Our radar people need to record how vine rows look to a 79 GHz radar, and carrying the kit by hand gives a different height and angle every time. I'd like a four-wheeled cart that one person pushes along the row at walking pace, with the radar in front and the recording kit aboard. The radar unit is yours to design too: 12 V, 3 W, no bigger than 115 x 105 x 40 mm without its plugs. Its middle should sit 330 to 420 mm off the ground, tilt at least 8 degrees up and down by hand, and see 120 degrees ahead with none of the cart in view. Later we'll try other sensors of up to half a kilo, anywhere from 0.25 to 0.9 m up, and nobody should need a drill for that.

The kit is fixed: a power station 182 long over its folded handle, 206 wide and 163 mm high, with 12 V and 100 V sockets, and a 17 inch laptop, 406 x 296 mm, with USB. The deck must take 50 kg spread over its middle. Ready to go, the cart stays under 25 kg, 1,100 mm long, 520 wide (the gap beside the end posts) and 1,200 high for the van. It has to clear 120 mm stones and stand on a 12 degree slope. With the survey kit aboard, getting over a root or turning at the row's end may take 100 N at the grip, which belongs 800 to 950 mm up. Expect mud, dew and spray. The bare cart will be left out in the rain.

We'll build ten a year. Aim for ¥450,000 each without power station and laptop, including anything we pay up front in the first year. We have a general workshop and the usual firms around us for casting, moulding, machining, sheet metal, welding, extrusion, printing, plating and circuit boards.

The designer's answer:

**What the row asks of the cart**

Three loads size the structure: 490 N on the deck, a person at the grip, and jolts. At the grip I take 100 N down and 75 N back together, and for jolts three times the weight. Seeing 120 degrees with none of the cart in view puts the radar ahead of everything else, so the cart will be nose-heavy. That decides how it crosses roots.

**Wheels under the deck, not beside it**

The laptop is 296 mm deep and needs room beside it for plugs and lead bends, so the deck is 400 mm wide. Wheels outside it would allow a lower deck. But a hub is 48 mm wide and the axle end stands 20 mm beyond it: 400 + 2 x 68 = 536 mm, over the 520 mm limit. The wheels go underneath, and the deck's underside rises to 338 mm, above the 312 mm tyres.

The power station stands in front, with 34 mm behind it for its plugs. Loose, it could drop when the cart tilts at a root, so a 20 mm strap of rubber-coated polyester, threaded in place, runs over it and through two slots in the floor. The laptop leans on the rear rim at 4 degrees and overhangs it by about 50 mm. Flat on the floor it would need a longer deck than 560 mm.

**Getting over a root**

I estimate 21 kg in all, with the centre of mass 87 mm behind the front axle and 354 mm up. With the front wheels against a root, a level push of 206 N x 87 / 714 = 25 N already lifts the rear. Pressing the grip down to raise the front takes 206 x 237 / 201 = 243 N. So a foot bar joins the frames behind the rear axle: a foot holds it while the hands pull back, and 206 x 237 / 692 = 71 N is enough. The bar is 16 x 2 mm tube over a 136 mm span. A 300 N foot gives 37 MPa.

**A tray on two bent frames**

The deck is a welded tray of 30 x 30 x 4 mm aluminium angle with a riveted 2 mm floor. Without a cross member the floor would sag nearly 6 mm under 50 kg; with one it sags about 1.3 mm. A steel stay runs from the cross member's middle to the rear axle.

The cross member meets each deck side only with the end of its 30 x 4 mm flange. I expect those welds alone to begin to yield at about 1.5 times the rating, and jolts triple the load. So a plate, 40 mm wide and 6 mm thick, is welded under each joint. Even if flange and plate only bend side by side, the section modulus grows from 80 to (160 + 720) / 3 = 293 mm³, and the area in shear from 120 to 360 mm². The lesser gain is threefold, which puts yield at 1.5 x 3 = 4.5 times the rating.

Below are two U-frames of 40 x 25 x 2 mm box tube. Each is one bent length, which saves two welded corners. They put the axles straight through the tube, in welded bushes. Tray and undercarriage are welded and anodised separately, then joined by screws into a plug in each leg. The deck's 8 mm holes take up 1.5 mm of error each way.

With 50 kg aboard, a front wheel carries about 200 N. A threefold jolt gives 600 N x 61 mm = 37 N m at the axle's bolt hole, where about 158 mm³ of section modulus is left: some 230 MPa. Mild steel would be at its yield, so the 16 mm axles are C45. The wheels are bought complete, with foam tyres that can't puncture and sealed 6201 bearings.

**The handle**

One 25 x 3 mm aluminium tube bolts to both deck sides and rises to 870 mm. Both grip loads together put 31 N m into each leg at the rear bolt, or 30 MPa. Bonded inserts keep the bolts from crushing the tube.

**A rack that needs no drill**

A welded tube rack would be stiffer, but would fix every sensor height. I use slotted steel strip: 25 x 2.5 mm for the frame and 15 x 4 mm for the masts, with M6 slots or holes from 190 to 1,040 mm up. Rack and head weigh about 4.1 kg. Taken at the masts, 196 mm ahead of the front deck bolts, that is 8 N m on two base rails: 18 MPa standing, 55 MPa in a jolt. A half-kilo sensor on one mast, 900 mm up, gives 15 N in a jolt and about 100 MPa just below the lap of the mast's two strips. Hard-anodised washers part the steel rails from the aluminium deck.

**Aiming the radar**

On the deck's front edge the radar would have the front tyres 38 mm ahead of it. It therefore stands on a tray in front of a small sheet-metal box, hung from the rack by slotted links. A steel yoke holds it between two pivot screws and two lock screws in curved slots, whose ends stop it at 10 degrees each way. Foliage pushing with 20 N at the radar's top edge gives 1.3 N m. The lock screws sit at 29 mm radius, so 400 N in each, at a friction of 0.1, holds 2.3 N m. Marks every 5 degrees show the pitch, and an inclinometer shows whether the tray is level.

**Inside the radar**

Radio and supply boards side by side would be at least 117 mm high or 127 mm wide, so they are stacked. The radome's inner face is 3.8 mm from the antennas, one wavelength at 79 GHz. An aluminium back carries off the chip's heat and shields the boards. A sponge gasket, squeezed from 3 to 2 mm against stops, seals the joint, and a membrane lets the housing breathe.

**Made ten at a time**

The price has to include tooling, which rules out moulds and dies. The radome is printed in nylon powder and the back milled from plate. Brackets, strips and boxes are laser cut, and bent where needed; deck members, plugs and post are sawn from stock. Handed parts cost extra set-ups, so rack bars have symmetrical patterns and one part serves both sides. Welded tubes get drain holes, for the anodising baths and later for rain.

**Leads**

A 12 V lead with a 2 A fuse near the power station feeds the head; the radar draws 0.25 A. An eight-core ribbon takes supply and RS-485 data between box and radar, and a board in the box turns the data into USB. The two leads at the radar and the two under the box end in M8 screw-lock plugs, whose sockets are nutted to the walls, so the walls take the pull. Inside the box, the ribbon's other end is held only by its plug on the board. A clamp behind the window must take its pull, and isn't in the model yet.

**Assembly and service**

Axles and leg plugs go into the undercarriage first, then deck, stay, wheels, handle and rack. Head and radar are built on the bench. The head's cover lifts off with two screws, with no lead fixed to it and without touching the aim; the USB lead that crosses it is pushed aside first.

**Check against the brief**

Size: met, at most 1,005 x 458 x 1,048 mm, with the radar tilted and a memory stick in the laptop. Mass: to be weighed. The 21 kg is a first estimate; the parts as sized add up nearer 23.6 kg, still under the limit. The hood and the laptop's strap asked for below come on top, and have 25 - 23.6 = 1.4 kg between them. Ground clearance: met, 133 mm under the axle bolts. Grip: met at 870 mm high; the 71 N pull, which would be 84 N at the full 25 kg, is to be tested. Turning: met by estimate, against 100 N. Lifting the tail at the grip, 525 mm behind the front axle, takes 206 x 87 / 525 = 34 N, or 41 N at 25 kg, and the cart swings round on its front wheels. Slope: atan(87 / (354 - 156)) = 24 degrees nose-down by estimate, to be tested; chocked wheels still turn freely, so the cart would tip about its front axle, 156 mm up. A half-kilo sensor 0.9 m up makes that atan(80 / (367 - 156)) = 21. Across the slope the cart tips sooner still. Its wheels stand 149 mm from the middle, and the 4.2 kg power station and that sensor, 87 and 86 mm to one side, shift the centre of mass by (4.2 x 87 + 0.5 x 86) / 21.5 = 19 mm: atan((149 - 19) / 367) = 19.5 degrees. There is no parking brake, so a pair of rubber chocks rides on the deck, tied to the handle with cords. They always go under the front wheels, on the downhill side. With the tail downhill the rear wheels carry only 206 x (87 cos 12 + 198 sin 12) / 324 = 80 N, and the front ones 206 cos 12 - 80 = 121 N, against a pull of 206 sin 12 = 43 N. The front wheels would climb a face flatter than atan(43 / 121) = 20 degrees; the chocks' face has 40. Tyres and chocks together need a friction of 43 / 121 = 0.36 on the ground; at the rear wheels it would be 43 / 80 = 0.54. Their grip on wet ground is to be tested.

Deck load: met by estimate, to be tested. The floor sees about 20 MPa, and the cross member's plated joints should hold to about 4.5 times the rating, against 3 times in a jolt. The load must lie between the axles.

Radar: met, at 375 mm high, with 10 degrees of tilt each way, set by hand once a hex key has eased the four screws. It measures 103 x 91 x 36 mm over cradle and sockets. At both ends of the tilt the whole cart stays behind the plane of the radome's face, the yoke by 0.9 mm. The 3 W draw and the 120 degree field are to be measured. The antenna lines are not in this program and must be checked before boards are ordered.

Other sensors: met for height, mostly in steps of 17 mm or less. Each rack post has one bolt at either end, so the rack stays square by tight joints and the masts' stiffness; that is to be tested.

Weather: not met. The head box is not sealed and relies on a varnished board, which is to be tested; the varnish isn't in the program yet, and the rocker switch needs a rubber cap. Left in the rain, the bare cart drains through floor and tubes, and its steel, except the sealed bearings' rings, is plated, painted or stainless. Whether it resists rust where bolts rub the paint, and whether the radar's seals keep water out, isn't shown: both need a long spray test. Power station and laptop stand uncovered. Against spray on the 100 V outlet the kit needs a hood with air for the fan; its shape has to be worked out, and the heat under it is to be tested.

Laptop: not held. Nothing keeps it where it leans over the 24 mm rear rim, and it can drop when the cart tilts at a root. It must be strapped down, by a strap that leaves keys, ports and lid free and has to be worked out. The model has neither this strap nor the hood, and both hold up its release.

Price: not costed. Bought wheels, repeated strip and the absence of moulds serve it, but parts, labour and a tenth of the first year's set-up charges must be priced and added up against the ¥450,000 before release.

design.py (build123d, millimetres) builds the pieces and their assembly, and ends with product, the parts list, where each made piece names the folder of its shop programs. Its other words: bodies: what moves as one, the first standing still; joins: how the copies of a body hold; joints: a tree, each at 0 in the pose drawn; holds_by: the pair that keeps a setting, or hand, or load; loose: taken away before the rest moves; stops: copies that meet at the end of a range; rolls: how it runs on the floor; cables: drawn only; order: each copy with the way it comes from, and how far; show: about six seconds of the product at work; along: threaded on before the wire is fixed; carries: the load of its use; yearly: how many are made in a year; spec: the ratings, loads, sizes and flows of such a product; tools: tool points with their payload. Part 1 of 3:

FILE: design.py
"""Hand-pushed vineyard survey cart with a 79 GHz radar. x runs from the radar to the handle, z is up."""

from math import atan2, cos, degrees, hypot, radians, sin, sqrt, tan

from build123d import *


SIDES = (-1, 1)
LOW = (Align.CENTER, Align.CENTER, Align.MIN)
HIGH = (Align.CENTER, Align.CENTER, Align.MAX)
M3_CLEAR, M4_CLEAR, M5_CLEAR, M6_CLEAR = 3.4, 4.5, 5.5, 6.6
NUT_HOLE_M3, NUT_HOLE_M4 = 4.2, 5.4  # for self-clinching nuts

# Wheels
TYRE_R, TYRE_W, TYRE_BULGE_R = 156, 46, 134
TREAD_BLOCKS, TREAD_GAP, TREAD_DEPTH, TREAD_BAND = 64, 3, 1.5, 16
RIM_R, RIM_W, RIM_WALL = 119, 42, 3.5
RIM_LIP_R, RIM_ROOT_R, RIM_BED_W = 114, 98, 10
SPOKES, WEB_T, WINDOW_BEVEL, SPOKE_TURN = 8, 10, 1.5, -8
WINDOW_APEX_R, WINDOW_R, WINDOW_HALF_ANGLE, WINDOW_CORNER = 42, 95, 20, 6
RIB_T, RIB_NEAR_R, RIB_TIP_R, RIB_HUB_W, RIB_TIP_W = 2.5, 35, 108, 34, 20
HUB_D, HUB_W, HUB_BORE, HUB_RING_D = 42, 48, 28, 58
BEARING_D, BEARING_BORE, BEARING_W = 32, 12, 10  # 6201-2RS
SEAT_D = BEARING_D - 0.1  # shoulders and hub nut keep the rings in
SEAT_FLOAT, HUB_RELIEF, HUB_CORE = 0.4, 2, 19
SPACER_D, SPACER_BORE = 18, 12.3
AXLE_X, WHEEL_Y = 162, 149
AXLE_D, AXLE_END, AXLE_THREAD = 16, 193, 20
AXLE_FLATS, FLAT_L, FLAT_RUN_OUT = 12, 24, 6
JOURNAL_D = BEARING_BORE - 0.01
SHOULDER_Y = WHEEL_Y - HUB_W / 2
HUB_WASHER_T = 2.5

# Deck
DECK_L, DECK_W, DECK_Z = 560, 400, 338
ANGLE, ANGLE_T, CROSS_H = 30, 4, 25
DECK_TOP = DECK_Z + ANGLE
FLOOR_T, FLOOR_INSET = 2, 7
FLOOR_Z = DECK_Z + ANGLE_T + FLOOR_T
FLOOR_DRAIN, FLOOR_DRAIN_X, FLOOR_DRAIN_Y = 10, 225, 163  # near each corner, clear of the frame and of the power station's feet
RIVET_HOLE, RIVET_INSET = 4.1, 17  # the welded frame is drilled through its own floor's holes
SIDE_RIVETS, END_RIVETS, CROSS_RIVETS = (-215, -120, 60, 215), (-140, 0, 140), (-100, 0, 100)
JOINT_PLATE, JOINT_PLATE_X = (40, 50, 6), -14  # leaves room for a weld beside the cross member's wall

# Undercarriage
TUBE_W, TUBE_H, TUBE_WALL, TUBE_CORNER = 40, 25, 2, 3
FRAME_Y, LEG_X, FRAME_R = 88, 264.5, 75
AXLE_HOLE, BUSH_D, BUSH_WALL, BUSH_L, BUSH_HOLE = 16.2, 22, 3, 48, 22.25
TIE_Z = 281
TIE_DRAIN, FOOT_DRAIN, DRAIN_INSET = 10, 6, 11  # at both ends, they vent the welds and let the anodising baths out
FRAME_DRAIN = TIE_DRAIN
FRAME_DRAIN_XS = [a * AXLE_X + b * (BUSH_D / 2 + DRAIN_INSET) for a in SIDES for b in SIDES]  # underneath, on both sides of each bush, which dams the tube
FOOT_BAR_D, FOOT_BAR_WALL, FOOT_BAR_ANGLE = 16, 2, 45
PLUG_W, PLUG_T, PLUG_H, PLUG_CORNER, PLUG_PITCH, PLUG_TAP = 35, 20, 40, 1.5, 20, 14
PLUG_X = LEG_X + TUBE_H / 2 - TUBE_WALL - PLUG_T / 2  # each is screwed to its leg's outer wall before the deck goes on
PLUG_LEAD_IN, PLUG_HOLE, PLUG_WASHER_D, PLUG_WASHER_T = 1, 8, 15, 2  # the deck's holes take up 1.5 each way at each leg
LEG_SCREW_DROP = 20
STAY_POST, STAY_POST_H, STAY_POST_DROP, STAY_POST_TAP = 20, 44, 10, 14
STAY_X = AXLE_X + AXLE_FLATS / 2 + STAY_POST / 2
STAY_FOOT_Z = TYRE_R - STAY_POST_DROP + STAY_POST_H
STAY_TOP_Z = 327
CLEAT_T, CLEAT_W, CLEAT_FOOT, CLEAT_EYE, CLEAT_END = 2, 20, 14, 22, 10
STAY_FROM, STAY_TO = (STAY_X, STAY_FOOT_Z + CLEAT_EYE), (ANGLE / 2 + CLEAT_EYE, STAY_TOP_Z)
STAY_L = hypot(STAY_TO[0] - STAY_FROM[0], STAY_TO[1] - STAY_FROM[1])

# Handle
HANDLE_D, HANDLE_WALL, HANDLE_R = 25, 3, 60
HANDLE_Y = DECK_W / 2 + HANDLE_D / 2
HANDLE_Z, HANDLE_START, HANDLE_X = 355.5, 38, 246
HANDLE_KINK_Z, HANDLE_TOP, HANDLE_LEAN = 668, 870, 30
HANDLE_SLOPE = (HANDLE_TOP - HANDLE_KINK_Z) / cos(radians(HANDLE_LEAN))
HANDLE_BOLTS = (56, 130)
GRIP_D, GRIP_BORE, GRIP_LEG = 33, 24, 74
END_PLUG_CAP, END_PLUG_L, END_PLUG_GRIP = 2, 8, 0.4
INSERT_D, INSERT_L = 18.6, sum(HANDLE_BOLTS) - 2 * (HANDLE_START + END_PLUG_L)  # the end plug pushes it to its depth

# Rack of slotted strip
BAR_W, BAR_T, BAR_BEND = 25, 2.5, 4
PITCH, LONG_SLOT, CROSS_SLOT, SLOT_W, PAIR_GAP = 50, 30, 14, 7, 12
RAIL_Y = DECK_W / 2 + BAR_T  # inner face of the side rails
RACK_FRONT, RACK_REAR = -392, -180
BASE_Z, UPPER_Z = DECK_TOP - BAR_W / 2, 740.5
RAIL_END, RAIL_RETURN, RAIL_FIRST_SLOT = 24, 104, -346
RAIL_BOLTS = (-196, -85, -7)
CROSS_BAR_HALF, LAP_BOLTS = 196, (125, 175)
CORNER_END, CORNER_BOLT, CORNER_PAIR = -255, -235, -198
POST_X, POST_BOLT, POST_SLOT = -280, -285.5, 18
ISOLATOR_D = 18
STRIP_W, STRIP_T, STRIP_PITCH, STRIP_SLOT = 15, 4, 55, 28
MAST_X = RACK_FRONT - BAR_T  # back face of masts, hangers and braces
MAST_Y, MAST_FOOT, MAST_LAP_TOP, MAST_LAP_FOOT, MAST_TOP = 86, 177, 843, 693, 1048
MAST_LAP_BOLTS, TOP_BAR_Z = (713, 772), 1040
TOP_BAR_NEAR, TOP_BAR_FAR = -104, 94
HANGER_Y, HANGER_FOOT, HANGER_TOP = 66, 253, 420
BRACE_Y, BRACE_Z, BRACE_W, BRACE_T, BRACE_BRIDGE = 50, 828, 14, 3, 5
WRAP_Z, WRAP_H, WRAP_T = 800, 22, 2
CLIP_Z, CLIP_T, CLIP_DROP = 226, 7, 13

# Head box
SHEET = 1.5
BOX_FRONT, BOX_D, BOX_W, BOX_H, BOX_Z = -479, 67, 108, 138, 342
BOX_LIP, LIP_SCREW_X, LIP_SCREW_Y, COVER_ROOM, SEAM_GAP = 23, 15, 34, 0.3, 0.5
WINDOW_Y, WINDOW_Z, WINDOW_W, WINDOW_H = 18, 392.5, 30, 13
LINK_ZS, LINK_SCREW_X, LINK_SLOT_END = (BASE_Z - STRIP_PITCH, 387), -466, -418
LINK_FOOT_X = MAST_X - STRIP_T
SWITCH_X, SWITCH_Z, SWITCH_CUT = -436, 344, (19.2, 12.9)
FLOOR_SOCKETS = ((-443, 10), (-430, 36))  # USB and 12 V
TAB_Y, TAB_W, TAB_L, TAB_LAND = 30, 12, 4, 3.5  # the cover's tabs in the box's floor
BOARD_T, BOARD_SPACER = 1.6, 10
LINK_BOARD_W, LINK_BOARD_H, LINK_BOARD_Z, LINK_BOARD_HOLE = 98, 96, 328, 3.2
LINK_BOARD_SCREWS = [(s * 44, z) for s in SIDES for z in (285, 346)]
LINK_BOARD_X = BOX_FRONT + SHEET + BOARD_SPACER
POWER_SOCKET, USB_SOCKET, SWITCH_SOCKET, RADAR_SOCKET = (28, 303), (2, 303), (32, 328), (WINDOW_Y, 366)  # y, z
XH_PITCH = 2.5  # JST XH plugs: two ways for 12 V, three for the switch, four for USB

# Tray, yoke and inclinometer
TRAY_FRONT, TRAY_W, TRAY_Z, TRAY_LIP, TRAY_FLANGE = -592, 112, 307, 10, 14
TRAY_FLOOR = TRAY_Z + SHEET
WALL_FRONT, WALL_RISE, WALL_CREST, WALL_END, WALL_LOW, WALL_HIGH = -583, -555, -528, -483, 327, 341
VENTS, VENT_FIRST, VENT_PITCH, VENT_W, VENT_FOOT, VENT_LAND = 9, -576, 8, 3.2, 314, 4
BRACKET_EAR, BRACKET_Z, BRACKET_H = 25, 326, 28
TRAY_SCREW_X, TRAY_SCREW_Z, TRAY_FIX_Y, TRAY_FIX_Z = -496, 332, 25, 299
PITCH_X, PITCH_Z, PITCH_RANGE, LOCK_R, LOCK_SLOT = -593, 356, 10, 29, 4.4
YOKE_T, YOKE_IN, YOKE_FRONT, YOKE_BACK, YOKE_TOP = 2, 51.5, -603, -581, 393
TICK_STEP, TICK_W, TICK_DEPTH, POINTER_W, POINTER_H = 5, 1.4, 1, 4, 4  # pitch scale, in degrees, and its pointer
YOKE_TOE, YOKE_SCREW_X, YOKE_SCREW_Y = -571, -579, 30
LEVEL_X, LEVEL_Y, LEVEL_W, LEVEL_H, LEVEL_T = -526, -33, 68, 79, 16
DIAL_Z, DIAL_D, DIAL_SINK = 45, 46, 3
MAGNET_D, MAGNET_H, MAGNET_XS, MAGNET_Z = 8, 3, (-24, 0, 24), 7

# Radar; its z runs from the radome's face to the back
RADAR_FRONT, RADAR_Z = -612, 375.5
RADAR_W, RADAR_H, RADAR_D, RADAR_CORNER = 101, 91, 27, 7
RADOME_D, RADOME_EDGE, RADOME_WALL, SKIRT = 12, 3, 2.2, 1.6
RADOME_SEAM, NOTCH_W, NOTCH_L, NOTCH_DEPTH, NOTCH_X = 4.5, 7, 4, 0.6, 15
AIR_GAP = 3.8  # one wavelength at 79 GHz
RADIO_Z = RADOME_WALL + AIR_GAP
RADIO_W, RADIO_H, RADIO_LEDGE, LEDGE_ROOM = 88, 78, 2, 0.4
RADIO_SCREWS = [(a * 31, b * 26) for a in SIDES for b in SIDES]
RADAR_BOARD_HOLE, BOSS_D, BOSS_H, SMALL_TAP = 2.7, 6, 2, 6
PLATE_W, PLATE_H, PLATE_CORNER = 97, 87, 5
PLATE_Z = RADIO_Z + BOARD_T + BOSS_H
CASE_SCREWS = [(a * (PLATE_W / 2 - PLATE_CORNER), b * (PLATE_H / 2 - PLATE_CORNER)) for a in SIDES for b in SIDES]
CASE_BOSS_R, CASE_STOP_D, CASE_HOLE, CASE_PILOT = 4.5, 5, 2.4, 1.7
GASKET_T, GASKET_W, SQUEEZE = 3, 4, 1
ABSORBER_T, ABSORBER_W = 3, 4
HUMP_W, HUMP_H, HUMP_CORNER, HUMP_FLOOR = 72, 66, 6, 2.5
ROOM_W, ROOM_H, ROOM_Y, ROOM_CORNER, PILLAR = 52, 41, 9.5, 3.5, 9
MATE_X, MATE_W, MATE_L, MATE_H, MATE_BASE, MATE_WALL, MATE_ROOM = 20, 4, 14.4, 4.3, 2.1, 1.2, 0.3  # board-to-board pair, 2 x 7 at 2 mm
SUPPLY_W, SUPPLY_H, SUPPLY_Z = 50, 39, RADIO_Z + BOARD_T + MATE_BASE + MATE_H
SUPPLY_SCREWS = [(a * 21.5, ROOM_Y + b * 16) for a in SIDES for b in SIDES]
CHIP_Y, CHIP, CHIP_H, PAD, PAD_T, PAD_SINK = -22, 10.4, 1.2, 13, 3, 0.5
SOCKET_X, SOCKET_Y = 9, 21
GROMMET_GRIP, WINDOW_LIP = 0.2, 1
BREATHER_Y, BREATHER_HOLE = 26, 2.5
CRADLE_SCREWS, CRADLE_TAP = [(a * 31, y) for a in SIDES for y in (-14, 10)], 8
CRADLE_LOW, CRADLE_HIGH, CRADLE_EAR, CRADLE_NOTCH = -28, 18, 16, (38, 12)
PIVOT_Y, PIVOT_DEPTH = PITCH_Z - RADAR_Z, PITCH_X - RADAR_FRONT

# Leads, and their M8 x 1 sockets and plugs to IEC 61076-2-104
LEAD_D, RIBBON_WAYS, RIBBON_PITCH = 5, 8, 1.27
SOCKET_D, SOCKET_HOLE, SOCKET_L, SOCKET_BORE, SOCKET_COLLAR, SOCKET_NUT = 8, 8.2, 11, 5.6, 11, 2.5
SOCKET_H = RADAR_D - HUMP_FLOOR - SUPPLY_Z - BOARD_T  # from the board to the collar's seal
COUPLING_D, COUPLING_L, PLUG_BODY, PLUG_L = 10, 5, 10, 19

# What the deck carries
POWER_X, POWER_Y, POWER_L, POWER_W, POWER_H, POWER_FOOT = -185, -87, 142, 200, 157, 6
POWER_CORNER, POWER_WALL, POWER_BACK, POWER_PANEL, POWER_SEAM = 14, 2.5, 16, 6, 51
BAIL_X, BAIL_Z, BAIL_W, BAIL_T, BAIL_REACH, BAIL_DROP = 8, 120, 32, 3, 112, 5
DC_SOCKET, AC_SOCKET = (60, 70), (10, 112)  # y, z on the panel
BELT_X, BELT_Y, BELT_W, BELT_T = 39, 60, 20, 1.5  # the strap passes between bail and feet
CELL_D, CELL_L, CELL_PITCH, CELL_ROWS, CELL_COLUMNS, HOLDER_T = 18.4, 65, 19.4, 5, 8, 6
CELL_Z = POWER_FOOT + POWER_WALL
STACK_Z = CELL_Z + CELL_L + 2 * HOLDER_T
STACK_H, GUIDE, BAIL_PIN, PANEL_SCREW_L = 18, 3, 10, 14
PANEL_SCREWS = [(a * (POWER_W / 2 - 9), POWER_FOOT + POWER_H / 2 + b * (POWER_H / 2 - 9)) for a in SIDES for b in SIDES]  # y, z
LAPTOP_X, LAPTOP_Y, LAPTOP_W, LAPTOP_D, LAPTOP_T = -74, -186, 406, 296, 27
LAPTOP_TILT = degrees(atan2(DECK_TOP - FLOOR_Z, DECK_L / 2 - ANGLE_T - LAPTOP_X))  # it lies on the deck's rear rim
HINGE_Y, HINGE_R, HINGE_INSET, KNUCKLE = 262, 6, 12, 14
LID_T, LID_GAP, LID_OPEN, LID_BACK = 7, 16, 105, 11
LID_RIM, SCREEN_ROOM = 2, 1.2
PORTS, PORT_Z, PORT, RECEIVER_Y = (30, 55, 85), 12, (12, 4.5, 9), 160  # USB A
JACK_D = 7.4  # the last port is a 7.4 x 5 barrel socket
PLUG_GRIP = 0.04  # of a socket's springs on its plug
PALM_D, PALM_T = HINGE_Y - HINGE_R, 3
KEY, KEY_GAP, KEY_COLUMNS, KEY_ROWS, KEY_FRONT, SPACE_KEYS, TOUCH_X, TOUCH_Y, TOUCH = 19, 3, 19, 6, 108, 5, 165, 51, (110, 78)
MOUSE_X, MOUSE_Y, MOUSE_TURN = 282, 64, -15
MOUSE_ROWS = [(0, 0, 92, 52), (6, 0, 100, 58), (15, -1, 98, 58), (24, -5, 82, 50), (31, -10, 56, 36), (35, -13, 18, 12)]  # z, x, length, width
TAPE_X, TAPE_Y, TAPE_D, TAPE_H, TAPE_CORE = -213, -69, 96, 50, 80
ADAPTER_X, ADAPTER_Y, ADAPTER = -178, 136, (125, 30, 76)
FUSE_X, FUSE_Y, FUSE_HOLDER = -91, 60, (14, 34, 12)
CHOCK, CHOCK_FACE, CHOCK_XS, CHOCK_Y = (80, 50, 45), 40, (50, 135), 145


# ---- sketches and paths that several pieces share ----

def folded(plane, points, t, r):
    """Section of a sheet that is folded at right angles along this centre line."""
    line = [Vector(*p) for p in points]
    ways = [(b - a).normalized() for a, b in zip(line, line[1:])]
    normals = [Vector(-w.Y, w.X) * (t / 2) for w in ways]
    shifts = [normals[0], *(a + b for a, b in zip(normals, normals[1:])), normals[-1]]
    with BuildSketch(plane) as section:
        with BuildLine():
            Polyline(*(p + s for p, s in zip(line, shifts)), *[p - s for p, s in zip(line, shifts)][::-1], close=True)
        make_face()
        for corner, shift, a, b in zip(line[1:], shifts[1:], ways, ways[1:]):
            inward = 1 if a.cross(b).Z > 0 else -1
            for point, radius in ((corner + shift * inward, r), (corner - shift * inward, r + t)):
                fillet(section.vertices().sort_by_distance(point)[0], radius)
    return section.sketch


def bar_pattern(plane, longs, crosses=(), pairs=()):
    """Slots along, slots across and pairs of holes in a rack bar."""
    with BuildSketch(plane) as holes:
        for s in longs:
            with Locations((s, 0)):
                RectangleRounded(LONG_SLOT, SLOT_W, SLOT_W / 2 - 1)
        for s in crosses:
            with Locations((s, 0)):
                SlotOverall(CROSS_SLOT, SLOT_W, rotation=90)
        for s in pairs:
            with Locations((s, -PAIR_GAP / 2), (s, PAIR_GAP / 2)):
                Circle(M5_CLEAR / 2)
    return holes.sketch


def pitched(first, count, step=PITCH):
    return [first + k * step for k in range(count)]


def lobed(plane, width, height, lobe):
    """A rectangle whose corners give way to the radar's case screws."""
    with BuildSketch(plane) as outline:
        Rectangle(width, height)
        with Locations(*CASE_SCREWS):
            Circle(lobe, mode=Mode.SUBTRACT)
        fillet(outline.vertices(), 1)
    return outline.sketch


def handle_corners():
    top_x = HANDLE_X + HANDLE_SLOPE * sin(radians(HANDLE_LEAN))
    side = [(HANDLE_START, HANDLE_Z), (HANDLE_X, HANDLE_Z), (HANDLE_X, HANDLE_KINK_Z), (top_x, HANDLE_TOP)]
    return [Vector(x, -HANDLE_Y, z) for x, z in side] + [Vector(x, HANDLE_Y, z) for x, z in side[::-1]]


def facing(at, out, x_dir=None):
    """Place for a part whose z points along out."""
    return Location(Plane(origin=at, x_dir=x_dir, z_dir=out))


# ---- wheels and axles ----

def seat_depth(side):
    """The inner seat is deeper, so that the hub nut can't set the bearings against each other."""
    return BEARING_W + (SEAT_FLOAT if side < 0 else 0)


def make_wheel_centre():
    half = RIM_W / 2
    with BuildPart() as p:
        with BuildSketch():
            Circle(RIM_ROOT_R + RIM_WALL - 0.5)
            with PolarLocations(0, SPOKES):
                add(spoke_window(), mode=Mode.SUBTRACT)
        extrude(amount=WEB_T / 2, both=True)
        windows = [e for f in p.faces().filter_by(Plane.XY) for w in f.inner_wires() for e in w.edges()]
        chamfer(windows, WINDOW_BEVEL)
        add(spoke_ribs())
        with BuildSketch(Plane.XZ):  # rim with its well for the tyre
            side = [(RIM_ROOT_R, WEB_T / 2 + 1), (RIM_LIP_R, half), (RIM_R, half), (RIM_R, half - RIM_WALL), (RIM_LIP_R + 1, half - RIM_WALL), (RIM_ROOT_R + RIM_WALL, RIM_BED_W / 2)]
            Polygon(*side, *[(r, -z) for r, z in side[::-1]], align=None)
        revolve(axis=Axis.Z)
        Cylinder(HUB_D / 2, HUB_W)
        Cylinder(HUB_CORE / 2, HUB_W, mode=Mode.SUBTRACT)  # keeps the spacer in line with the axle
        for s in SIDES:  # bearing seats
            with Locations((0, 0, s * HUB_W / 2)):
                Cylinder(SEAT_D / 2, 2 * seat_depth(s), mode=Mode.SUBTRACT)
                Cylinder(HUB_BORE / 2, 2 * (BEARING_W + HUB_RELIEF), mode=Mode.SUBTRACT)
        chamfer([e for e in p.edges().filter_by(GeomType.CIRCLE) if abs(e.radius - SEAT_D / 2) < 0.01 and abs(e.center().Z) > HUB_W / 2 - 0.01], 0.5)
    return p.part


def spoke_window():
    """Rounded triangle between two spokes."""
    a = radians(WINDOW_HALF_ANGLE)
    with BuildSketch() as window:
        with BuildLine():
            ends = [(WINDOW_R * cos(a), s * WINDOW_R * sin(a)) for s in SIDES]
            Polyline(ends[0], (WINDOW_APEX_R, 0), ends[1])
            ThreePointArc(ends[1], (WINDOW_R, 0), ends[0])
        make_face()
        fillet(window.vertices(), WINDOW_CORNER)
    return window.sketch


def spoke_ribs():
    """Arcs from each spoke to the next but one, which cross in a star, and the ring round the hub."""
    step = radians(360 / SPOKES)
    half_chord, rise = RIB_TIP_R * sin(step), RIB_TIP_R * cos(step) - RIB_NEAR_R
    arc_r = (half_chord ** 2 + rise ** 2) / (2 * rise)
    with BuildPart() as p:
        with BuildSketch():
            for k in range(SPOKES):
                with BuildSketch(mode=Mode.PRIVATE) as arc:
                    with Locations(Rot(0, 0, degrees(step) * (k + 0.5)) * Pos(RIB_NEAR_R + arc_r, 0)):
                        Circle(arc_r + RIB_T / 2)
                        Circle(arc_r - RIB_T / 2, mode=Mode.SUBTRACT)
                    Circle(RIB_TIP_R, mode=Mode.INTERSECT)
                add(arc.sketch)
            Circle(HUB_RING_D / 2)
            Circle(HUB_RING_D / 2 - RIB_T, mode=Mode.SUBTRACT)
            with PolarLocations((HUB_D + HUB_RING_D - RIB_T) / 4, SPOKES, 180 / SPOKES):
                Rectangle((HUB_RING_D - HUB_D) / 2, RIB_T)
        extrude(amount=RIB_HUB_W / 2, both=True)
        with BuildSketch(Plane.XZ):  # they fall toward the rim
            side = [(0, RIB_HUB_W / 2), (HUB_RING_D / 2 + 2, RIB_HUB_W / 2), (RIB_TIP_R - 3, RIB_TIP_W / 2), (RIM_ROOT_R + 1, WEB_T / 2)]
            Polygon(*side, *[(r, -z) for r, z in side[::-1]], align=None)
        revolve(axis=Axis.Z, mode=Mode.INTERSECT)
    return p.part


def tyre_section():
    seat, half = RIM_W / 2 - RIM_WALL, TYRE_W / 2
    foot = [(RIM_R, seat), (RIM_LIP_R + 1, seat), (RIM_ROOT_R + RIM_WALL, RIM_BED_W / 2)]
    shoulder = (TYRE_R - 7, half - 7)
    with BuildSketch(Plane.XZ) as section:
        with BuildLine():
            Polyline((RIM_R, RIM_W / 2), *foot, *[(r, -z) for r, z in foot[::-1]], (RIM_R, -RIM_W / 2))
            for s in SIDES:
                ThreePointArc((RIM_R, s * RIM_W / 2), (TYRE_BULGE_R, s * half), (shoulder[0], s * shoulder[1]))
            ThreePointArc(shoulder, (TYRE_R, 0), (shoulder[0], -shoulder[1]))
        make_face()
    return section.sketch


def make_tyre():
    with BuildPart() as p:
        revolve(tyre_section(), axis=Axis.Z)
        for s in SIDES:  # gaps between the shoulder blocks
            with BuildSketch(Plane.XZ.offset(-TREAD_GAP / 2), mode=Mode.PRIVATE) as gap:
                Polygon((TYRE_R + 1, s * TREAD_BAND / 2), (TYRE_R - TREAD_DEPTH, s * TREAD_BAND / 2), (TYRE_R - 7 - TREAD_DEPTH, s * (TYRE_W / 2 - 7)), (TYRE_R - 16, s * TYRE_W / 2), (TYRE_R + 1, s * TYRE_W / 2), align=None)
            cutter = extrude(gap.sketch, amount=TREAD_GAP, dir=(0, -1, 0), mode=Mode.PRIVATE)
            with PolarLocations(0, TREAD_BLOCKS, (s + 2) * 90 / TREAD_BLOCKS):
                add(cutter, mode=Mode.SUBTRACT)
    return p.part


def make_bearing_spacer():
    with BuildPart() as p:
        Cylinder(SPACER_D / 2, HUB_W - 2 * BEARING_W, align=LOW)
        Cylinder(SPACER_BORE / 2, HUB_W, align=LOW, mode=Mode.SUBTRACT)
        chamfer([e for e in p.edges().filter_by(GeomType.CIRCLE) if e.radius > SPACER_BORE / 2 + 0.1], 0.5)
    return p.part


def make_axle():
    with BuildPart() as p:
        Cylinder(AXLE_D / 2, 2 * SHOULDER_Y)
        Cylinder(JOURNAL_D / 2, 2 * AXLE_END)
        chamfer([e for e in p.edges().filter_by(GeomType.CIRCLE) if abs(e.center().Z) > AXLE_END - 0.01], 1)
        chamfer([e for e in p.edges().filter_by(GeomType.CIRCLE) if e.radius > AXLE_D / 2 - 0.01], 0.4)
        with Locations((0, 0, -FRAME_Y), (0, 0, FRAME_Y)):  # for the bolts through the side frames
            Cylinder(M6_CLEAR / 2, AXLE_D, rotation=(90, 0, 0), mode=Mode.SUBTRACT)
        with BuildSketch(Plane.XZ):  # flats: seats of the stay post and of its bolt's head
            with GridLocations(AXLE_FLATS + 2 * FLAT_RUN_OUT, 0, 2, 1):
                SlotCenterToCenter(FLAT_L, 2 * FLAT_RUN_OUT, rotation=90)
        extrude(amount=AXLE_D / 2, both=True, mode=Mode.SUBTRACT)
        Cylinder(M6_CLEAR / 2, AXLE_D, rotation=(0, 90, 0), mode=Mode.SUBTRACT)  # for the stay post
    return p.part


# ---- undercarriage ----

def box_tube(plane):
    with BuildSketch(plane) as section:
        RectangleRounded(TUBE_W, TUBE_H, TUBE_CORNER)
        RectangleRounded(TUBE_W - 2 * TUBE_WALL, TUBE_H - 2 * TUBE_WALL, TUBE_CORNER - TUBE_WALL, mode=Mode.SUBTRACT)
    return section.sketch


def make_side_frame():
    with BuildPart() as p:
        with BuildLine() as path:
            FilletPolyline((-LEG_X, 0, DECK_Z), (-LEG_X, 0, TYRE_R), (LEG_X, 0, TYRE_R), (LEG_X, 0, DECK_Z), radius=FRAME_R)
        sweep(box_tube(Plane((-LEG_X, 0, DECK_Z), (0, 1, 0), (0, 0, -1))), path.line)
        for s in SIDES:
            with Locations((s * AXLE_X, 0, TYRE_R)):
                Cylinder(BUSH_HOLE / 2, TUBE_W, rotation=(90, 0, 0), mode=Mode.SUBTRACT)
                Cylinder(M6_CLEAR / 2, TUBE_H, mode=Mode.SUBTRACT)
            with Locations((s * (LEG_X + TUBE_H / 2), 0, DECK_Z - LEG_SCREW_DROP)):
                Cylinder(M6_CLEAR / 2, 4 * TUBE_WALL, rotation=(0, 90, 0), mode=Mode.SUBTRACT)
        with Locations(*[(x, 0, TYRE_R - TUBE_H / 2) for x in FRAME_DRAIN_XS]):
            Cylinder(FRAME_DRAIN / 2, 4 * TUBE_WALL, mode=Mode.SUBTRACT)
    return p.part


def make_axle_bush():  # it fills the tube where the axle's bolt passes
    with BuildPart() as p:
        Cylinder(BUSH_D / 2, BUSH_L)
        Cylinder(AXLE_HOLE / 2, BUSH_L, mode=Mode.SUBTRACT)
        Cylinder(M6_CLEAR / 2, BUSH_D, rotation=(90, 0, 0), mode=Mode.SUBTRACT)
    return p.part


def make_tie_bar():
    with BuildPart() as p:
        extrude(box_tube(Plane.YZ), amount=LEG_X - TUBE_H / 2, both=True)
        with Locations(*[(s * (LEG_X - TUBE_H / 2 - DRAIN_INSET), 0, -TUBE_H / 2) for s in SIDES]):
            Cylinder(TIE_DRAIN / 2, 4 * TUBE_WALL, mode=Mode.SUBTRACT)
    return p.part


def make_foot_bar():  # to turn or to cross a root, a foot holds this bar while the grip is pulled back, with about 70 N
    with BuildPart() as p:
        with BuildSketch():
            Circle(FOOT_BAR_D / 2)
            Circle(FOOT_BAR_D / 2 - FOOT_BAR_WALL, mode=Mode.SUBTRACT)
        extrude(amount=FRAME_Y - TUBE_W / 2, both=True)
        with Locations(*[(0, -FOOT_BAR_D / 2, s * (FRAME_Y - TUBE_W / 2 - DRAIN_INSET)) for s in SIDES]):
            Cylinder(FOOT_DRAIN / 2, 4 * FOOT_BAR_WALL, rotation=(90, 0, 0), mode=Mode.SUBTRACT)
    return p.part


def make_leg_plug():
    with BuildPart() as p:
        with BuildSketch():
            RectangleRounded(PLUG_T, PLUG_W, PLUG_CORNER)
        extrude(amount=-PLUG_H)
        chamfer(p.faces().sort_by(Axis.Z)[0].edges(), PLUG_LEAD_IN)
        with Locations((0, -PLUG_PITCH / 2), (0, PLUG_PITCH / 2)):
            Cylinder(2.5, PLUG_TAP, align=HIGH, mode=Mode.SUBTRACT)  # M5
        with Locations((0, 0, -LEG_SCREW_DROP)):
            Cylinder(3, PLUG_T, rotation=(0, 90, 0), mode=Mode.SUBTRACT)  # M6
    return p.part


def make_stay_post():
    with BuildPart() as p:
        Box(STAY_POST, STAY_POST, STAY_POST_H, align=HIGH)
        Cylinder(3, STAY_POST_TAP, align=HIGH, mode=Mode.SUBTRACT)  # M6
        with Locations((0, 0, STAY_POST_DROP - STAY_POST_H)):
            Cylinder(3, STAY_POST, rotation=(0, 90, 0), mode=Mode.SUBTRACT)  # M6
    return p.part


def make_stay_cleat():
    y, mid = -CLEAT_FOOT + CLEAT_T / 2, CLEAT_T / 2
    with BuildPart() as p:
        extrude(folded(Plane.YZ, [(CLEAT_END, mid), (y, mid), (y, CLEAT_EYE + CLEAT_END)], CLEAT_T, CLEAT_T), amount=CLEAT_W / 2, both=True)
        fillet(p.edges().filter_by(Axis.Y).group_by(Axis.Z)[-1], 6)
        Cylinder(M6_CLEAR / 2, 2 * CLEAT_T, mode=Mode.SUBTRACT)
        with Locations((0, y, CLEAT_EYE)):
            Cylinder(M6_CLEAR / 2, CLEAT_T, rotation=(90, 0, 0), mode=Mode.SUBTRACT)
    return p.part


def make_stay():
    with BuildPart() as p:
        with BuildSketch():
            with Locations((STAY_L / 2, 0)):
                SlotCenterToCenter(STAY_L, STRIP_W)
            with Locations((0, 0), (STAY_L, 0)):
                Circle(M6_CLEAR / 2, mode=Mode.SUBTRACT)
        extrude(amount=STRIP_T)
    return p.part


# ---- deck ----

def deck_angle(length, flange_holes, wall_holes=(), height=ANGLE, mitre=True):
    """Angle along x with its heel on the axis. Holes: (x, y, d) in the flange, (x, z) in the wall."""
    with BuildPart() as p:
        with BuildSketch(Plane.YZ):
            Polygon((0, 0), (ANGLE, 0), (ANGLE, ANGLE_T), (ANGLE_T, ANGLE_T), (ANGLE_T, height), (0, height), align=None)
        extrude(amount=length / 2, both=True)
        if mitre:
            with BuildSketch():
                Polygon((-length / 2, 0), (length / 2, 0), (length / 2 - ANGLE, ANGLE), (ANGLE - length / 2, ANGLE), align=None)
            extrude(amount=height, mode=Mode.INTERSECT)
        for x, y, d in flange_holes:
            with Locations((x, y)):
                Cylinder(d / 2, 2 * ANGLE_T, mode=Mode.SUBTRACT)
        for x, z in wall_holes:
            with Locations((x, 0, z)):
                Cylinder(M6_CLEAR / 2, 2 * ANGLE_T, rotation=(90, 0, 0), mode=Mode.SUBTRACT)
    return p.part


def deck_side_holes(hand):
    return [(hand * x, RIVET_INSET, RIVET_HOLE) for x in SIDE_RIVETS], [(hand * x, BASE_Z - DECK_Z) for x in RAIL_BOLTS] + [(hand * x, HANDLE_Z - DECK_Z) for x in HANDLE_BOLTS]


PLUG_SCREW_YS = [a * FRAME_Y + b * PLUG_PITCH / 2 for a in SIDES for b in SIDES]
DECK_END_HOLES = [(y, RIVET_INSET, RIVET_HOLE) for y in END_RIVETS] + [(y, DECK_L / 2 - PLUG_X, PLUG_HOLE) for y in PLUG_SCREW_YS]
CROSS_L = DECK_W - 2 * ANGLE
CROSS_HOLES = [(y, RIVET_INSET, RIVET_HOLE) for y in CROSS_RIVETS], [(0, DECK_Z + ANGLE_T - STAY_TOP_Z)]
RIVETS = [(x, s * (DECK_W / 2 - RIVET_INSET)) for x in SIDE_RIVETS for s in SIDES] + [(s * (DECK_L / 2 - RIVET_INSET), y) for y in END_RIVETS for s in SIDES] + [(ANGLE / 2 - RIVET_INSET, y) for y in CROSS_RIVETS]


def make_deck_side_left():
    return deck_angle(DECK_L, *deck_side_holes(1))


def make_deck_side_right():
    with BuildPart() as p:
        add(mirror(make_deck_side_left(), Plane.YZ, mode=Mode.PRIVATE))
    return p.part


def make_deck_end():
    return deck_angle(DECK_W, DECK_END_HOLES)


def make_cross_member():
    return deck_angle(CROSS_L, *CROSS_HOLES, height=CROSS_H, mitre=False)


def make_joint_plate():  # welded all round, under the joint of cross member and deck side
    with BuildPart() as p:
        Box(*JOINT_PLATE, align=HIGH)
    return p.part


def make_deck_floor():
    with BuildPart() as p:
        with BuildSketch():
            RectangleRounded(DECK_L - 2 * FLOOR_INSET, DECK_W - 2 * FLOOR_INSET, 10)
            with Locations(*RIVETS):
                Circle(RIVET_HOLE / 2, mode=Mode.SUBTRACT)
            with Locations(*[(s * PLUG_X, y) for s in SIDES for y in PLUG_SCREW_YS]):
                Circle(PLUG_HOLE / 2, mode=Mode.SUBTRACT)
            with GridLocations(2 * FLOOR_DRAIN_X, 2 * FLOOR_DRAIN_Y, 2, 2):
                Circle(FLOOR_DRAIN / 2, mode=Mode.SUBTRACT)
            with Locations(*[(POWER_X + BELT_X, POWER_Y + s * BELT_Y) for s in SIDES]):  # for the power station's strap
                RectangleRounded(BELT_W + 4, 4, 1.5, mode=Mode.SUBTRACT)
        extrude(amount=FLOOR_T)
    return p.part


# ---- handle ----

def swept_tube(corners, d, bore):
    with BuildPart() as p:
        with BuildLine() as path:
            FilletPolyline(*corners, radius=HANDLE_R)
        with BuildSketch(Plane(corners[0], z_dir=corners[1] - corners[0])):
            Circle(d / 2)
            Circle(bore / 2, mode=Mode.SUBTRACT)
        sweep(path=path.line)
    return p.part


def make_handle():
    with BuildPart() as p:
        add(swept_tube(handle_corners(), HANDLE_D, HANDLE_D - 2 * HANDLE_WALL))
        with Locations(*[(x, 0, HANDLE_Z) for x in HANDLE_BOLTS]):
            Cylinder(M6_CLEAR / 2, 2 * (HANDLE_Y + HANDLE_D), rotation=(90, 0, 0), mode=Mode.SUBTRACT)
    return p.part


def make_handle_insert():  # it keeps the bolts from crushing the tube, and is bonded in before its holes are drilled
    with BuildPart() as p:
        Cylinder(INSERT_D / 2, INSERT_L)
        chamfer(p.edges().filter_by(GeomType.CIRCLE), 1)
        with Locations(*[(0, 0, s * (HANDLE_BOLTS[1] - HANDLE_BOLTS[0]) / 2) for s in SIDES]):
            Cylinder(M6_CLEAR / 2, INSERT_D, rotation=(0, 90, 0), mode=Mode.SUBTRACT)
    return p.part


def make_grip():
    c = handle_corners()
    down = (c[2] - c[3]).normalized() * GRIP_LEG
    return swept_tube([c[3] + down, c[3], c[4], c[4] + down], GRIP_D, GRIP_BORE)


def make_end_plug():
    with BuildPart() as p:
        Cylinder(HANDLE_D / 2 - 1, END_PLUG_CAP, align=LOW)
        fillet(p.edges().sort_by(Axis.Z)[-1], 1.5)
        Cylinder(HANDLE_D / 2 - HANDLE_WALL + END_PLUG_GRIP, END_PLUG_L, align=HIGH)
        Cylinder(HANDLE_D / 2 - HANDLE_WALL - 2, END_PLUG_L, align=HIGH, mode=Mode.SUBTRACT)
        chamfer(p.faces().sort_by(Axis.Z)[0].outer_wire().edges(), 0.8)
    return p.part


# ---- rack ----

def corner_bar(end, corner, y, longs, crosses, pairs):
    """Bar that runs along x from end to corner, its inner face at y, and turns in toward the cart's middle there."""
    way = 1 if end > corner else -1
    x = corner + way * BAR_T / 2
    across = Plane((x, 0, 0), (0, 1, 0), (1, 0, 0))
    with BuildPart() as p:
        extrude(folded(Plane.XY, [(end, y + BAR_T / 2), (x, y + BAR_T / 2), (x, RAIL_RETURN)], BAR_T, BAR_BEND), amount=BAR_W / 2, both=True)
        fillet(p.edges().filter_by(Axis.Y).group_by(Axis.X)[-1 if way > 0 else 0], 8)
        fillet(p.edges().filter_by(Axis.X).group_by(Axis.Y)[0], 8)
        extrude(bar_pattern(Plane.XZ.offset(-y), longs, crosses, pairs), amount=BAR_T, both=True, mode=Mode.SUBTRACT)
        extrude(bar_pattern(across, LAP_BOLTS, [sum(LAP_BOLTS) / 2]), amount=BAR_T, both=True, mode=Mode.SUBTRACT)
    return p.part


def make_base_rail():
    between = pitched(RAIL_FIRST_SLOT - PITCH / 2, 8)
    return corner_bar(RAIL_END, RACK_FRONT, RAIL_Y, pitched(RAIL_FIRST_SLOT, 8), between[1::2], between[::2])


def make_upper_rail():
    between = pitched(RAIL_FIRST_SLOT - PITCH / 2, 4)
    return corner_bar(RACK_REAR, RACK_FRONT, RAIL_Y, pitched(RAIL_FIRST_SLOT, 3), between[1::2], [*between[::2], CORNER_PAIR])


def make_rear_corner():
    return corner_bar(CORNER_END, RACK_REAR, RAIL_Y - BAR_T, [CORNER_BOLT + 5], [], [CORNER_PAIR])


def flat_bar(start, end, longs, crosses, pairs):
    with BuildPart() as p:
        with BuildSketch():
            with Locations(((start + end) / 2, 0)):
                RectangleRounded(end - start, BAR_W, 5)
            add(bar_pattern(Plane.XY, longs, crosses, pairs), mode=Mode.SUBTRACT)
        extrude(amount=BAR_T)
    return p.part


def make_cross_bar():
    between = pitched(-3 * PITCH, 7)
    return flat_bar(-CROSS_BAR_HALF, CROSS_BAR_HALF, pitched(-3.5 * PITCH, 8), between[::2], between[1::2])


def make_short_post():
    half, between = (UPPER_Z - BASE_Z) / 2, pitched(-2.5 * PITCH, 6)
    with BuildPart() as p:
        add(flat_bar(-half - BAR_W / 2, half + BAR_W / 2, pitched(-3 * PITCH, 7), between[1::2], between[::2]))
        with BuildSketch():
            with Locations((-half, 0), (half, 0)):
                SlotOverall(POST_SLOT, SLOT_W, rotation=90)
        extrude(amount=BAR_T, mode=Mode.SUBTRACT)
    return p.part


def strip(start, end, more=()):
    """Narrow strip with a hole at x = 0, holes and slots in turn from there, and more holes."""
    holes = pitched(-4 * STRIP_PITCH, 18, STRIP_PITCH)
    with BuildPart() as p:
        with BuildSketch():
            with Locations(((start + end) / 2, 0)):
                SlotOverall(end - start, STRIP_W)
            with Locations(*[(x, 0) for x in (*holes, *more) if start + 7 < x < end - 7]):
                Circle(M6_CLEAR / 2, mode=Mode.SUBTRACT)
            with Locations(*[(x, 0) for x in (h + STRIP_PITCH / 2 for h in holes) if start + 4 < x - STRIP_SLOT / 2 and x + STRIP_SLOT / 2 < end - 4]):
                SlotOverall(STRIP_SLOT, M6_CLEAR, mode=Mode.SUBTRACT)
        extrude(amount=STRIP_T)
    return p.part


def make_lower_mast():
    return strip(MAST_FOOT - BASE_Z, MAST_LAP_TOP - BASE_Z)


def make_upper_mast():
    return strip(MAST_LAP_FOOT - BASE_Z, MAST_TOP - BASE_Z, [TOP_BAR_Z - BASE_Z])


def make_top_bar():
    return strip(TOP_BAR_NEAR, TOP_BAR_FAR, [MAST_Y])


def make_hanger():
    return strip(HANGER_FOOT - BASE_Z, HANGER_TOP - BASE_Z)


def make_brace():
    length = BRACE_Z - UPPER_Z
    with BuildPart() as p:
        with BuildSketch():
            with Locations((length / 2, 0)):
                SlotCenterToCenter(length, BRACE_W)
            slot = (length - BRACE_BRIDGE - M6_CLEAR) / 2
            with Locations((slot / 2, 0), (length - slot / 2, 0)):
                SlotCenterToCenter(slot, M6_CLEAR, mode=Mode.SUBTRACT)
        extrude(amount=BRACE_T)
    return p.part


def make_brace_tab():
    with BuildPart() as p:
        with BuildSketch():
            SlotCenterToCenter(MAST_Y - BRACE_Y, BRACE_W)
            with GridLocations(MAST_Y - BRACE_Y, 0, 2, 1):
                Circle(M6_CLEAR / 2, mode=Mode.SUBTRACT)
        extrude(amount=BRACE_T)
    return p.part


def make_isolator():  # hard anodised: it parts steel from aluminium, and does not creep under the bolt
    with BuildPart() as p:
        with BuildSketch():
            Circle(ISOLATOR_D / 2)
            Circle(M6_CLEAR / 2, mode=Mode.SUBTRACT)
        extrude(amount=BAR_T)
    return p.part


def make_mast_wrap():
    with BuildPart() as p:
        with BuildSketch():
            RectangleRounded(2 * STRIP_T + 2 * WRAP_T, STRIP_W + 2 * WRAP_T, WRAP_T)
            Rectangle(2 * STRIP_T, STRIP_W, mode=Mode.SUBTRACT)
        extrude(amount=WRAP_H / 2, both=True)
    return p.part


def make_cable_clip():
    with BuildPart() as p:
        with BuildSketch(Plane.YZ):
            with Locations((-CLIP_DROP, CLIP_T / 2)):
                Circle(CLIP_T / 2)
            with Locations(((7 - CLIP_DROP) / 2, 1)):
                Rectangle(CLIP_DROP + 7, 2)
            with Locations((-CLIP_DROP, CLIP_T / 2)):
                Circle(2.1, mode=Mode.SUBTRACT)
        extrude(amount=6, both=True)
        Cylinder(M6_CLEAR / 2, 4, mode=Mode.SUBTRACT)
    return p.part


# ---- sensor head ----

BOX_BOTTOM, BOX_TOP, BOX_BACK = BOX_Z - BOX_H / 2, BOX_Z + BOX_H / 2, BOX_FRONT + BOX_D
LIP_SCREWS = [(BOX_FRONT + LIP_SCREW_X, s * LIP_SCREW_Y) for s in SIDES]
TAB_X = BOX_BACK - SHEET / 2
TRAY_FIXINGS = [(s * TRAY_FIX_Y, z) for z in (TRAY_FIX_Z, BRACKET_Z) for s in SIDES]


def make_head_box():
    front, side, lip, floor = BOX_FRONT + SHEET / 2, (BOX_W - SHEET) / 2, BOX_TOP - 1.5 * SHEET, BOX_BOTTOM + SHEET / 2
    back = BOX_BACK - SHEET - COVER_ROOM
    with BuildPart() as p:
        extrude(folded(Plane.XY.offset(BOX_BOTTOM + 2 * SHEET), [(back - 5, -side), (front, -side), (front, side), (back - 5, side)], SHEET, SHEET), amount=BOX_H - 5 * SHEET, dir=(0, 0, 1))
        extrude(folded(Plane.XZ, [(BOX_FRONT + BOX_LIP, floor), (front, floor), (front, lip), (BOX_FRONT + BOX_LIP, lip)], SHEET, SHEET), amount=BOX_W / 2 - 2 * SHEET, both=True)
        with BuildSketch(Plane.XY.offset(BOX_BOTTOM)) as bottom:  # the floor takes the sockets and the cover's tabs
            with Locations((BOX_FRONT + 3 * SHEET, 0)):
                Rectangle(BOX_D + TAB_LAND - 3 * SHEET, BOX_W, align=(Align.MIN, Align.CENTER))
            fillet(bottom.vertices().group_by(Axis.X)[-1], 3)
            with Locations(*FLOOR_SOCKETS):
                Circle(SOCKET_HOLE / 2, mode=Mode.SUBTRACT)
            with Locations(*[(TAB_X, s * TAB_Y) for s in SIDES]):
                Rectangle(SHEET + 2 * COVER_ROOM, TAB_W + 2 * COVER_ROOM, mode=Mode.SUBTRACT)
        extrude(amount=SHEET)
        for s in SIDES:  # the side walls reach up to the cover
            with BuildSketch(Plane.XZ.offset(s * side)) as wall:
                with Locations((BOX_FRONT + 3 * SHEET, BOX_Z)):
                    Rectangle(back - BOX_FRONT - 3 * SHEET, BOX_H - 2 * (SHEET + SEAM_GAP), align=(Align.MIN, Align.CENTER))
                fillet(wall.vertices().group_by(Axis.X)[-1], 2)
            extrude(amount=SHEET / 2, both=True)
        with BuildSketch(Plane.YZ.offset(BOX_FRONT)):
            with Locations((WINDOW_Y, WINDOW_Z)):
                RectangleRounded(WINDOW_W, WINDOW_H, 1)
            with Locations(*LINK_BOARD_SCREWS):
                Circle(M3_CLEAR / 2)
            with Locations(*TRAY_FIXINGS):
                Circle(NUT_HOLE_M3 / 2)
        extrude(amount=SHEET, mode=Mode.SUBTRACT)
        with Locations(*[(x, y, lip) for x, y in LIP_SCREWS]):
            Cylinder(NUT_HOLE_M3 / 2, SHEET, mode=Mode.SUBTRACT)
        with Locations(*[(LINK_SCREW_X, 0, z) for z in LINK_ZS]):
            Cylinder(NUT_HOLE_M4 / 2, BOX_W, rotation=(90, 0, 0), mode=Mode.SUBTRACT)
        with Locations((SWITCH_X, side, SWITCH_Z)):
            Box(SWITCH_CUT[0], SHEET, SWITCH_CUT[1], mode=Mode.SUBTRACT)
    return p.part

def make_head_cover():  # top and back: with its two screws out it lifts straight off, and no lead hangs on it
    low, high = BOX_BOTTOM + SHEET + COVER_ROOM, BOX_TOP - SHEET / 2
    with BuildPart() as p:
        extrude(folded(Plane.XZ, [(TAB_X, low), (TAB_X, high), (BOX_FRONT, high)], SHEET, SHEET), amount=BOX_W / 2 - COVER_ROOM, both=True)
        fillet(p.edges().filter_by(Axis.Z).group_by(Axis.X)[0], 2 * SHEET)
        with BuildSketch(Plane.YZ.offset(TAB_X)) as tabs:
            with Locations(*[(s * TAB_Y, low) for s in SIDES]):
                Rectangle(TAB_W, TAB_L, align=(Align.CENTER, Align.MAX))
            chamfer(tabs.vertices().group_by(Axis.Y)[0], SHEET)
        extrude(amount=SHEET / 2, both=True)
        with Locations(*[(x, y, high) for x, y in LIP_SCREWS]):
            Cylinder(M3_CLEAR / 2, SHEET, mode=Mode.SUBTRACT)
    return p.part


def make_head_link():
    foot, side, end = LINK_FOOT_X - SHEET / 2, (BOX_W + SHEET) / 2, STRIP_W / 2
    with BuildPart() as p:
        extrude(folded(Plane.XY, [(LINK_SCREW_X - end - 1, side), (foot, side), (foot, HANGER_Y + end)], SHEET, SHEET), amount=STRIP_W / 2, both=True)
        fillet(p.edges().filter_by(Axis.Y).group_by(Axis.X)[0], end - 1)
        fillet(p.edges().filter_by(Axis.X).group_by(Axis.Y)[-1], end - 1)
        with BuildSketch(Plane.XZ.offset(-side)):
            with Locations(((LINK_SCREW_X + LINK_SLOT_END) / 2, 0)):
                SlotCenterToCenter(LINK_SLOT_END - LINK_SCREW_X, M4_CLEAR)
        extrude(amount=SHEET, both=True, mode=Mode.SUBTRACT)
        with Locations((foot, HANGER_Y, 0)):
            Cylinder(M6_CLEAR / 2, SHEET, rotation=(0, 90, 0), mode=Mode.SUBTRACT)
    return p.part


def wall_height(x):
    return WALL_LOW + (WALL_HIGH - WALL_LOW) * min(max((x - WALL_RISE) / (WALL_CREST - WALL_RISE), 0), 1)


def make_tray():
    floor, side, front, back = TRAY_Z + SHEET / 2, (TRAY_W - SHEET) / 2, TRAY_FRONT + SHEET / 2, BOX_FRONT - SHEET / 2
    with BuildPart() as p:
        extrude(folded(Plane.YZ.offset(WALL_FRONT), [(-side, WALL_HIGH), (-side, floor), (side, floor), (side, WALL_HIGH)], SHEET, SHEET), amount=WALL_END - WALL_FRONT, dir=(1, 0, 0))
        with BuildSketch(Plane.XZ):
            Polygon((WALL_FRONT, WALL_LOW - 2), (WALL_FRONT + 2, WALL_LOW), (WALL_RISE, WALL_LOW), (WALL_CREST, WALL_HIGH), (WALL_FRONT, WALL_HIGH), align=None)
            for x in pitched(VENT_FIRST, VENTS, VENT_PITCH):
                top = wall_height(x) - VENT_LAND
                with Locations((x, (top + VENT_FOOT) / 2)):
                    SlotOverall(top - VENT_FOOT, VENT_W, rotation=90)
            with Locations((TRAY_SCREW_X, TRAY_SCREW_Z)):
                Circle(M3_CLEAR / 2)
        extrude(amount=TRAY_W / 2, both=True, mode=Mode.SUBTRACT)
        extrude(folded(Plane.XZ, [(front, TRAY_Z - TRAY_LIP), (front, floor), (back, floor), (back, TRAY_Z - TRAY_FLANGE)], SHEET, SHEET), amount=TRAY_W / 2 - 2 * SHEET, both=True)
        with Locations(*[(YOKE_SCREW_X, s * YOKE_SCREW_Y, floor) for s in SIDES]):
            Cylinder(M4_CLEAR / 2, SHEET, mode=Mode.SUBTRACT)
        with Locations(*[(back, s * TRAY_FIX_Y, TRAY_FIX_Z) for s in SIDES]):
            Cylinder(M3_CLEAR / 2, SHEET, rotation=(0, 90, 0), mode=Mode.SUBTRACT)
    return p.part


def make_tray_bracket():
    back, side, tip = BOX_FRONT - SHEET / 2, TRAY_W / 2 - 1.5 * SHEET, BOX_FRONT - BRACKET_EAR
    with BuildPart() as p:
        extrude(folded(Plane.XY.offset(BRACKET_Z), [(tip, -side), (back, -side), (back, side), (tip, side)], SHEET, SHEET), amount=BRACKET_H / 2, both=True)
        fillet(p.edges().filter_by(Axis.Y).group_by(Axis.X)[0], 2)
        with Locations((TRAY_SCREW_X, 0, TRAY_SCREW_Z)):
            Cylinder(NUT_HOLE_M3 / 2, TRAY_W, rotation=(90, 0, 0), mode=Mode.SUBTRACT)
        with Locations(*[(back, s * TRAY_FIX_Y, BRACKET_Z) for s in SIDES]):
            Cylinder(M3_CLEAR / 2, SHEET, rotation=(0, 90, 0), mode=Mode.SUBTRACT)
    return p.part


def make_yoke():
    floor, side = TRAY_FLOOR + YOKE_T / 2, YOKE_IN + YOKE_T / 2
    swing = PITCH_RANGE - degrees((LOCK_SLOT - 4) / 2 / LOCK_R)  # the M4 screw meets the slot's end
    with BuildPart() as p:
        extrude(folded(Plane.YZ.offset(YOKE_FRONT), [(-side, YOKE_TOP), (-side, floor), (side, floor), (side, YOKE_TOP)], YOKE_T, YOKE_T), amount=YOKE_BACK - YOKE_FRONT, dir=(1, 0, 0))
        with BuildSketch(Plane.XZ) as cheek:
            Polygon((YOKE_FRONT, TRAY_FLOOR), (YOKE_BACK, TRAY_FLOOR), (YOKE_BACK, PITCH_Z - 12), (2 * PITCH_X - YOKE_FRONT, YOKE_TOP), (YOKE_FRONT, YOKE_TOP), align=None)
            fillet(cheek.vertices().group_by(Axis.Y)[-1], 2.5)
            for angle in range(-PITCH_RANGE, PITCH_RANGE + 1, TICK_STEP):  # at the deep tick the beam is level with the tray
                x = PITCH_X + (YOKE_TOP - PITCH_Z) * tan(radians(angle))
                Polygon((x, YOKE_TOP - TICK_DEPTH * (1 if angle else 1.6)), (x + TICK_W / 2, YOKE_TOP), (x - TICK_W / 2, YOKE_TOP), align=None, mode=Mode.SUBTRACT)
            with Locations((PITCH_X, PITCH_Z)):
                Circle(LOCK_SLOT / 2, mode=Mode.SUBTRACT)
            with BuildLine(mode=Mode.PRIVATE):
                arc = CenterArc((PITCH_X, PITCH_Z), LOCK_R, 90 - swing, 2 * swing)
            SlotArc(arc, LOCK_SLOT, mode=Mode.SUBTRACT)
        extrude(amount=TRAY_W / 2, both=True, mode=Mode.INTERSECT)
        with BuildSketch(Plane.XY.offset(TRAY_FLOOR)) as toe:
            with Locations((YOKE_TOE, 0)):
                Rectangle(YOKE_TOE - PITCH_X, 2 * (YOKE_SCREW_Y + 10), align=(Align.MAX, Align.CENTER))
            fillet(toe.vertices().group_by(Axis.X)[-1], 4)
        extrude(amount=YOKE_T)
        with Locations(*[(YOKE_SCREW_X, s * YOKE_SCREW_Y, floor) for s in SIDES]):
            Cylinder(M4_CLEAR / 2, YOKE_T, mode=Mode.SUBTRACT)
    return p.part


def make_interface_board():
    with BuildPart() as p:
        with BuildSketch():
            RectangleRounded(LINK_BOARD_W, LINK_BOARD_H, 2)
            with Locations(*[(y, z - LINK_BOARD_Z) for y, z in LINK_BOARD_SCREWS]):
                Circle(LINK_BOARD_HOLE / 2, mode=Mode.SUBTRACT)
        extrude(amount=BOARD_T)
    return p.part


def make_inclinometer():
    with BuildPart() as p:
        with BuildSketch() as outline:
            Rectangle(LEVEL_W, LEVEL_H, align=(Align.CENTER, Align.MIN))
            fillet(outline.vertices().group_by(Axis.Y)[-1], 18)
        extrude(amount=LEVEL_T - 2)
        with Locations((0, DIAL_Z, 0)):
            Cylinder(DIAL_D / 2 + 4, LEVEL_T, align=LOW)
        fillet(p.edges().sort_by(Axis.Z)[-1], 1.2)
        with Locations((0, DIAL_Z, LEVEL_T)):
            Cylinder(DIAL_D / 2, DIAL_SINK + 1, align=HIGH, mode=Mode.SUBTRACT)
        with Locations((0, LEVEL_H - 3, LEVEL_T - 2)):  # zero mark
            Box(1, 6, 1, mode=Mode.SUBTRACT)
        with Locations(*[(x, 0, MAGNET_Z) for x in MAGNET_XS]):
            Cylinder(MAGNET_D / 2, 2 * MAGNET_H, rotation=(90, 0, 0), mode=Mode.SUBTRACT)
    return p.part


def make_dial():
    with BuildPart() as p:
        Cylinder(DIAL_D / 2, 1, align=LOW)
        with BuildSketch(Plane.XY.offset(1)):
            with PolarLocations(DIAL_D / 2 - 3, 36):
                Rectangle(4, 0.5)
        extrude(amount=-0.3, mode=Mode.SUBTRACT)
    return p.part


def make_needle():
    with BuildPart() as p:
        with BuildSketch():
            Circle(4)
            Polygon((-2.5, -9), (2.5, -9), (2, DIAL_D / 2 - 6), (0, DIAL_D / 2 - 2), (-2, DIAL_D / 2 - 6), align=None)
        extrude(amount=1.5)
    return p.part


# ---- radar ----

def make_radome():
    seat = PLATE_Z - GASKET_T + SQUEEZE
    with BuildPart() as p:
        with BuildSketch():
            RectangleRounded(RADAR_W, RADAR_H, RADAR_CORNER)
        extrude(amount=RADOME_D)
        fillet(p.faces().sort_by(Axis.Z)[0].edges(), RADOME_EDGE)
        with BuildSketch(Plane.XY.offset(seat)):  # gasket seat and skirt
            RectangleRounded(RADAR_W - 2 * SKIRT, RADAR_H - 2 * SKIRT, RADAR_CORNER - SKIRT)
        extrude(amount=RADOME_D, mode=Mode.SUBTRACT)
        extrude(lobed(Plane.XY.offset(RADIO_Z - LEDGE_ROOM), RADIO_W + 1, RADIO_H + 1, CASE_BOSS_R), amount=RADOME_D, mode=Mode.SUBTRACT)
        with BuildSketch(Plane.XY.offset(RADOME_WALL)):  # air gap before the radio board
            RectangleRounded(RADIO_W - 2 * RADIO_LEDGE, RADIO_H - 2 * RADIO_LEDGE, 10)
        extrude(amount=AIR_GAP, mode=Mode.SUBTRACT)
        with BuildSketch(Plane.XY.offset(RADOME_SEAM)):  # seam round the sides
            RectangleRounded(RADAR_W + 1, RADAR_H + 1, RADAR_CORNER)
            RectangleRounded(RADAR_W - NOTCH_DEPTH, RADAR_H - NOTCH_DEPTH, RADAR_CORNER - NOTCH_DEPTH / 2, mode=Mode.SUBTRACT)
        extrude(amount=NOTCH_DEPTH, mode=Mode.SUBTRACT)
        with BuildSketch(Plane.XY.offset(RADOME_D)):  # notches in the skirt
            with GridLocations(2 * NOTCH_X, RADAR_H, 2, 2):
                Rectangle(NOTCH_W, 2 * NOTCH_DEPTH)
            with GridLocations(RADAR_W, 0, 2, 1):
                Rectangle(2 * NOTCH_DEPTH, NOTCH_W)
        extrude(amount=-NOTCH_L, mode=Mode.SUBTRACT)
        with Locations(*[(x, y, seat) for x, y in CASE_SCREWS]):  # the back stops on these, which sets the gasket's squeeze
            Cylinder(CASE_STOP_D / 2, PLATE_Z - seat, align=LOW)
        with Locations(*[(x, y, 1.6) for x, y in CASE_SCREWS]):
            Cylinder(CASE_PILOT / 2, RADOME_D, align=LOW, mode=Mode.SUBTRACT)
    return p.part


def make_absorber():
    with BuildPart() as p:
        with BuildSketch():
            width, height = RADIO_W - 2 * RADIO_LEDGE - 0.6, RADIO_H - 2 * RADIO_LEDGE - 0.6
            RectangleRounded(width, height, 10)
            RectangleRounded(width - 2 * ABSORBER_W, height - 2 * ABSORBER_W, 10 - ABSORBER_W, mode=Mode.SUBTRACT)
        extrude(amount=ABSORBER_T)
    return p.part


def make_gasket():
    with BuildPart() as p:
        with BuildSketch():
            RectangleRounded(PLATE_W, PLATE_H, PLATE_CORNER)
            add(lobed(Plane.XY, PLATE_W - 2 * GASKET_W, PLATE_H - 2 * GASKET_W, CASE_BOSS_R), mode=Mode.SUBTRACT)
            with Locations(*CASE_SCREWS):
                Circle(CASE_STOP_D / 2, mode=Mode.SUBTRACT)
        extrude(amount=GASKET_T)
    return p.part
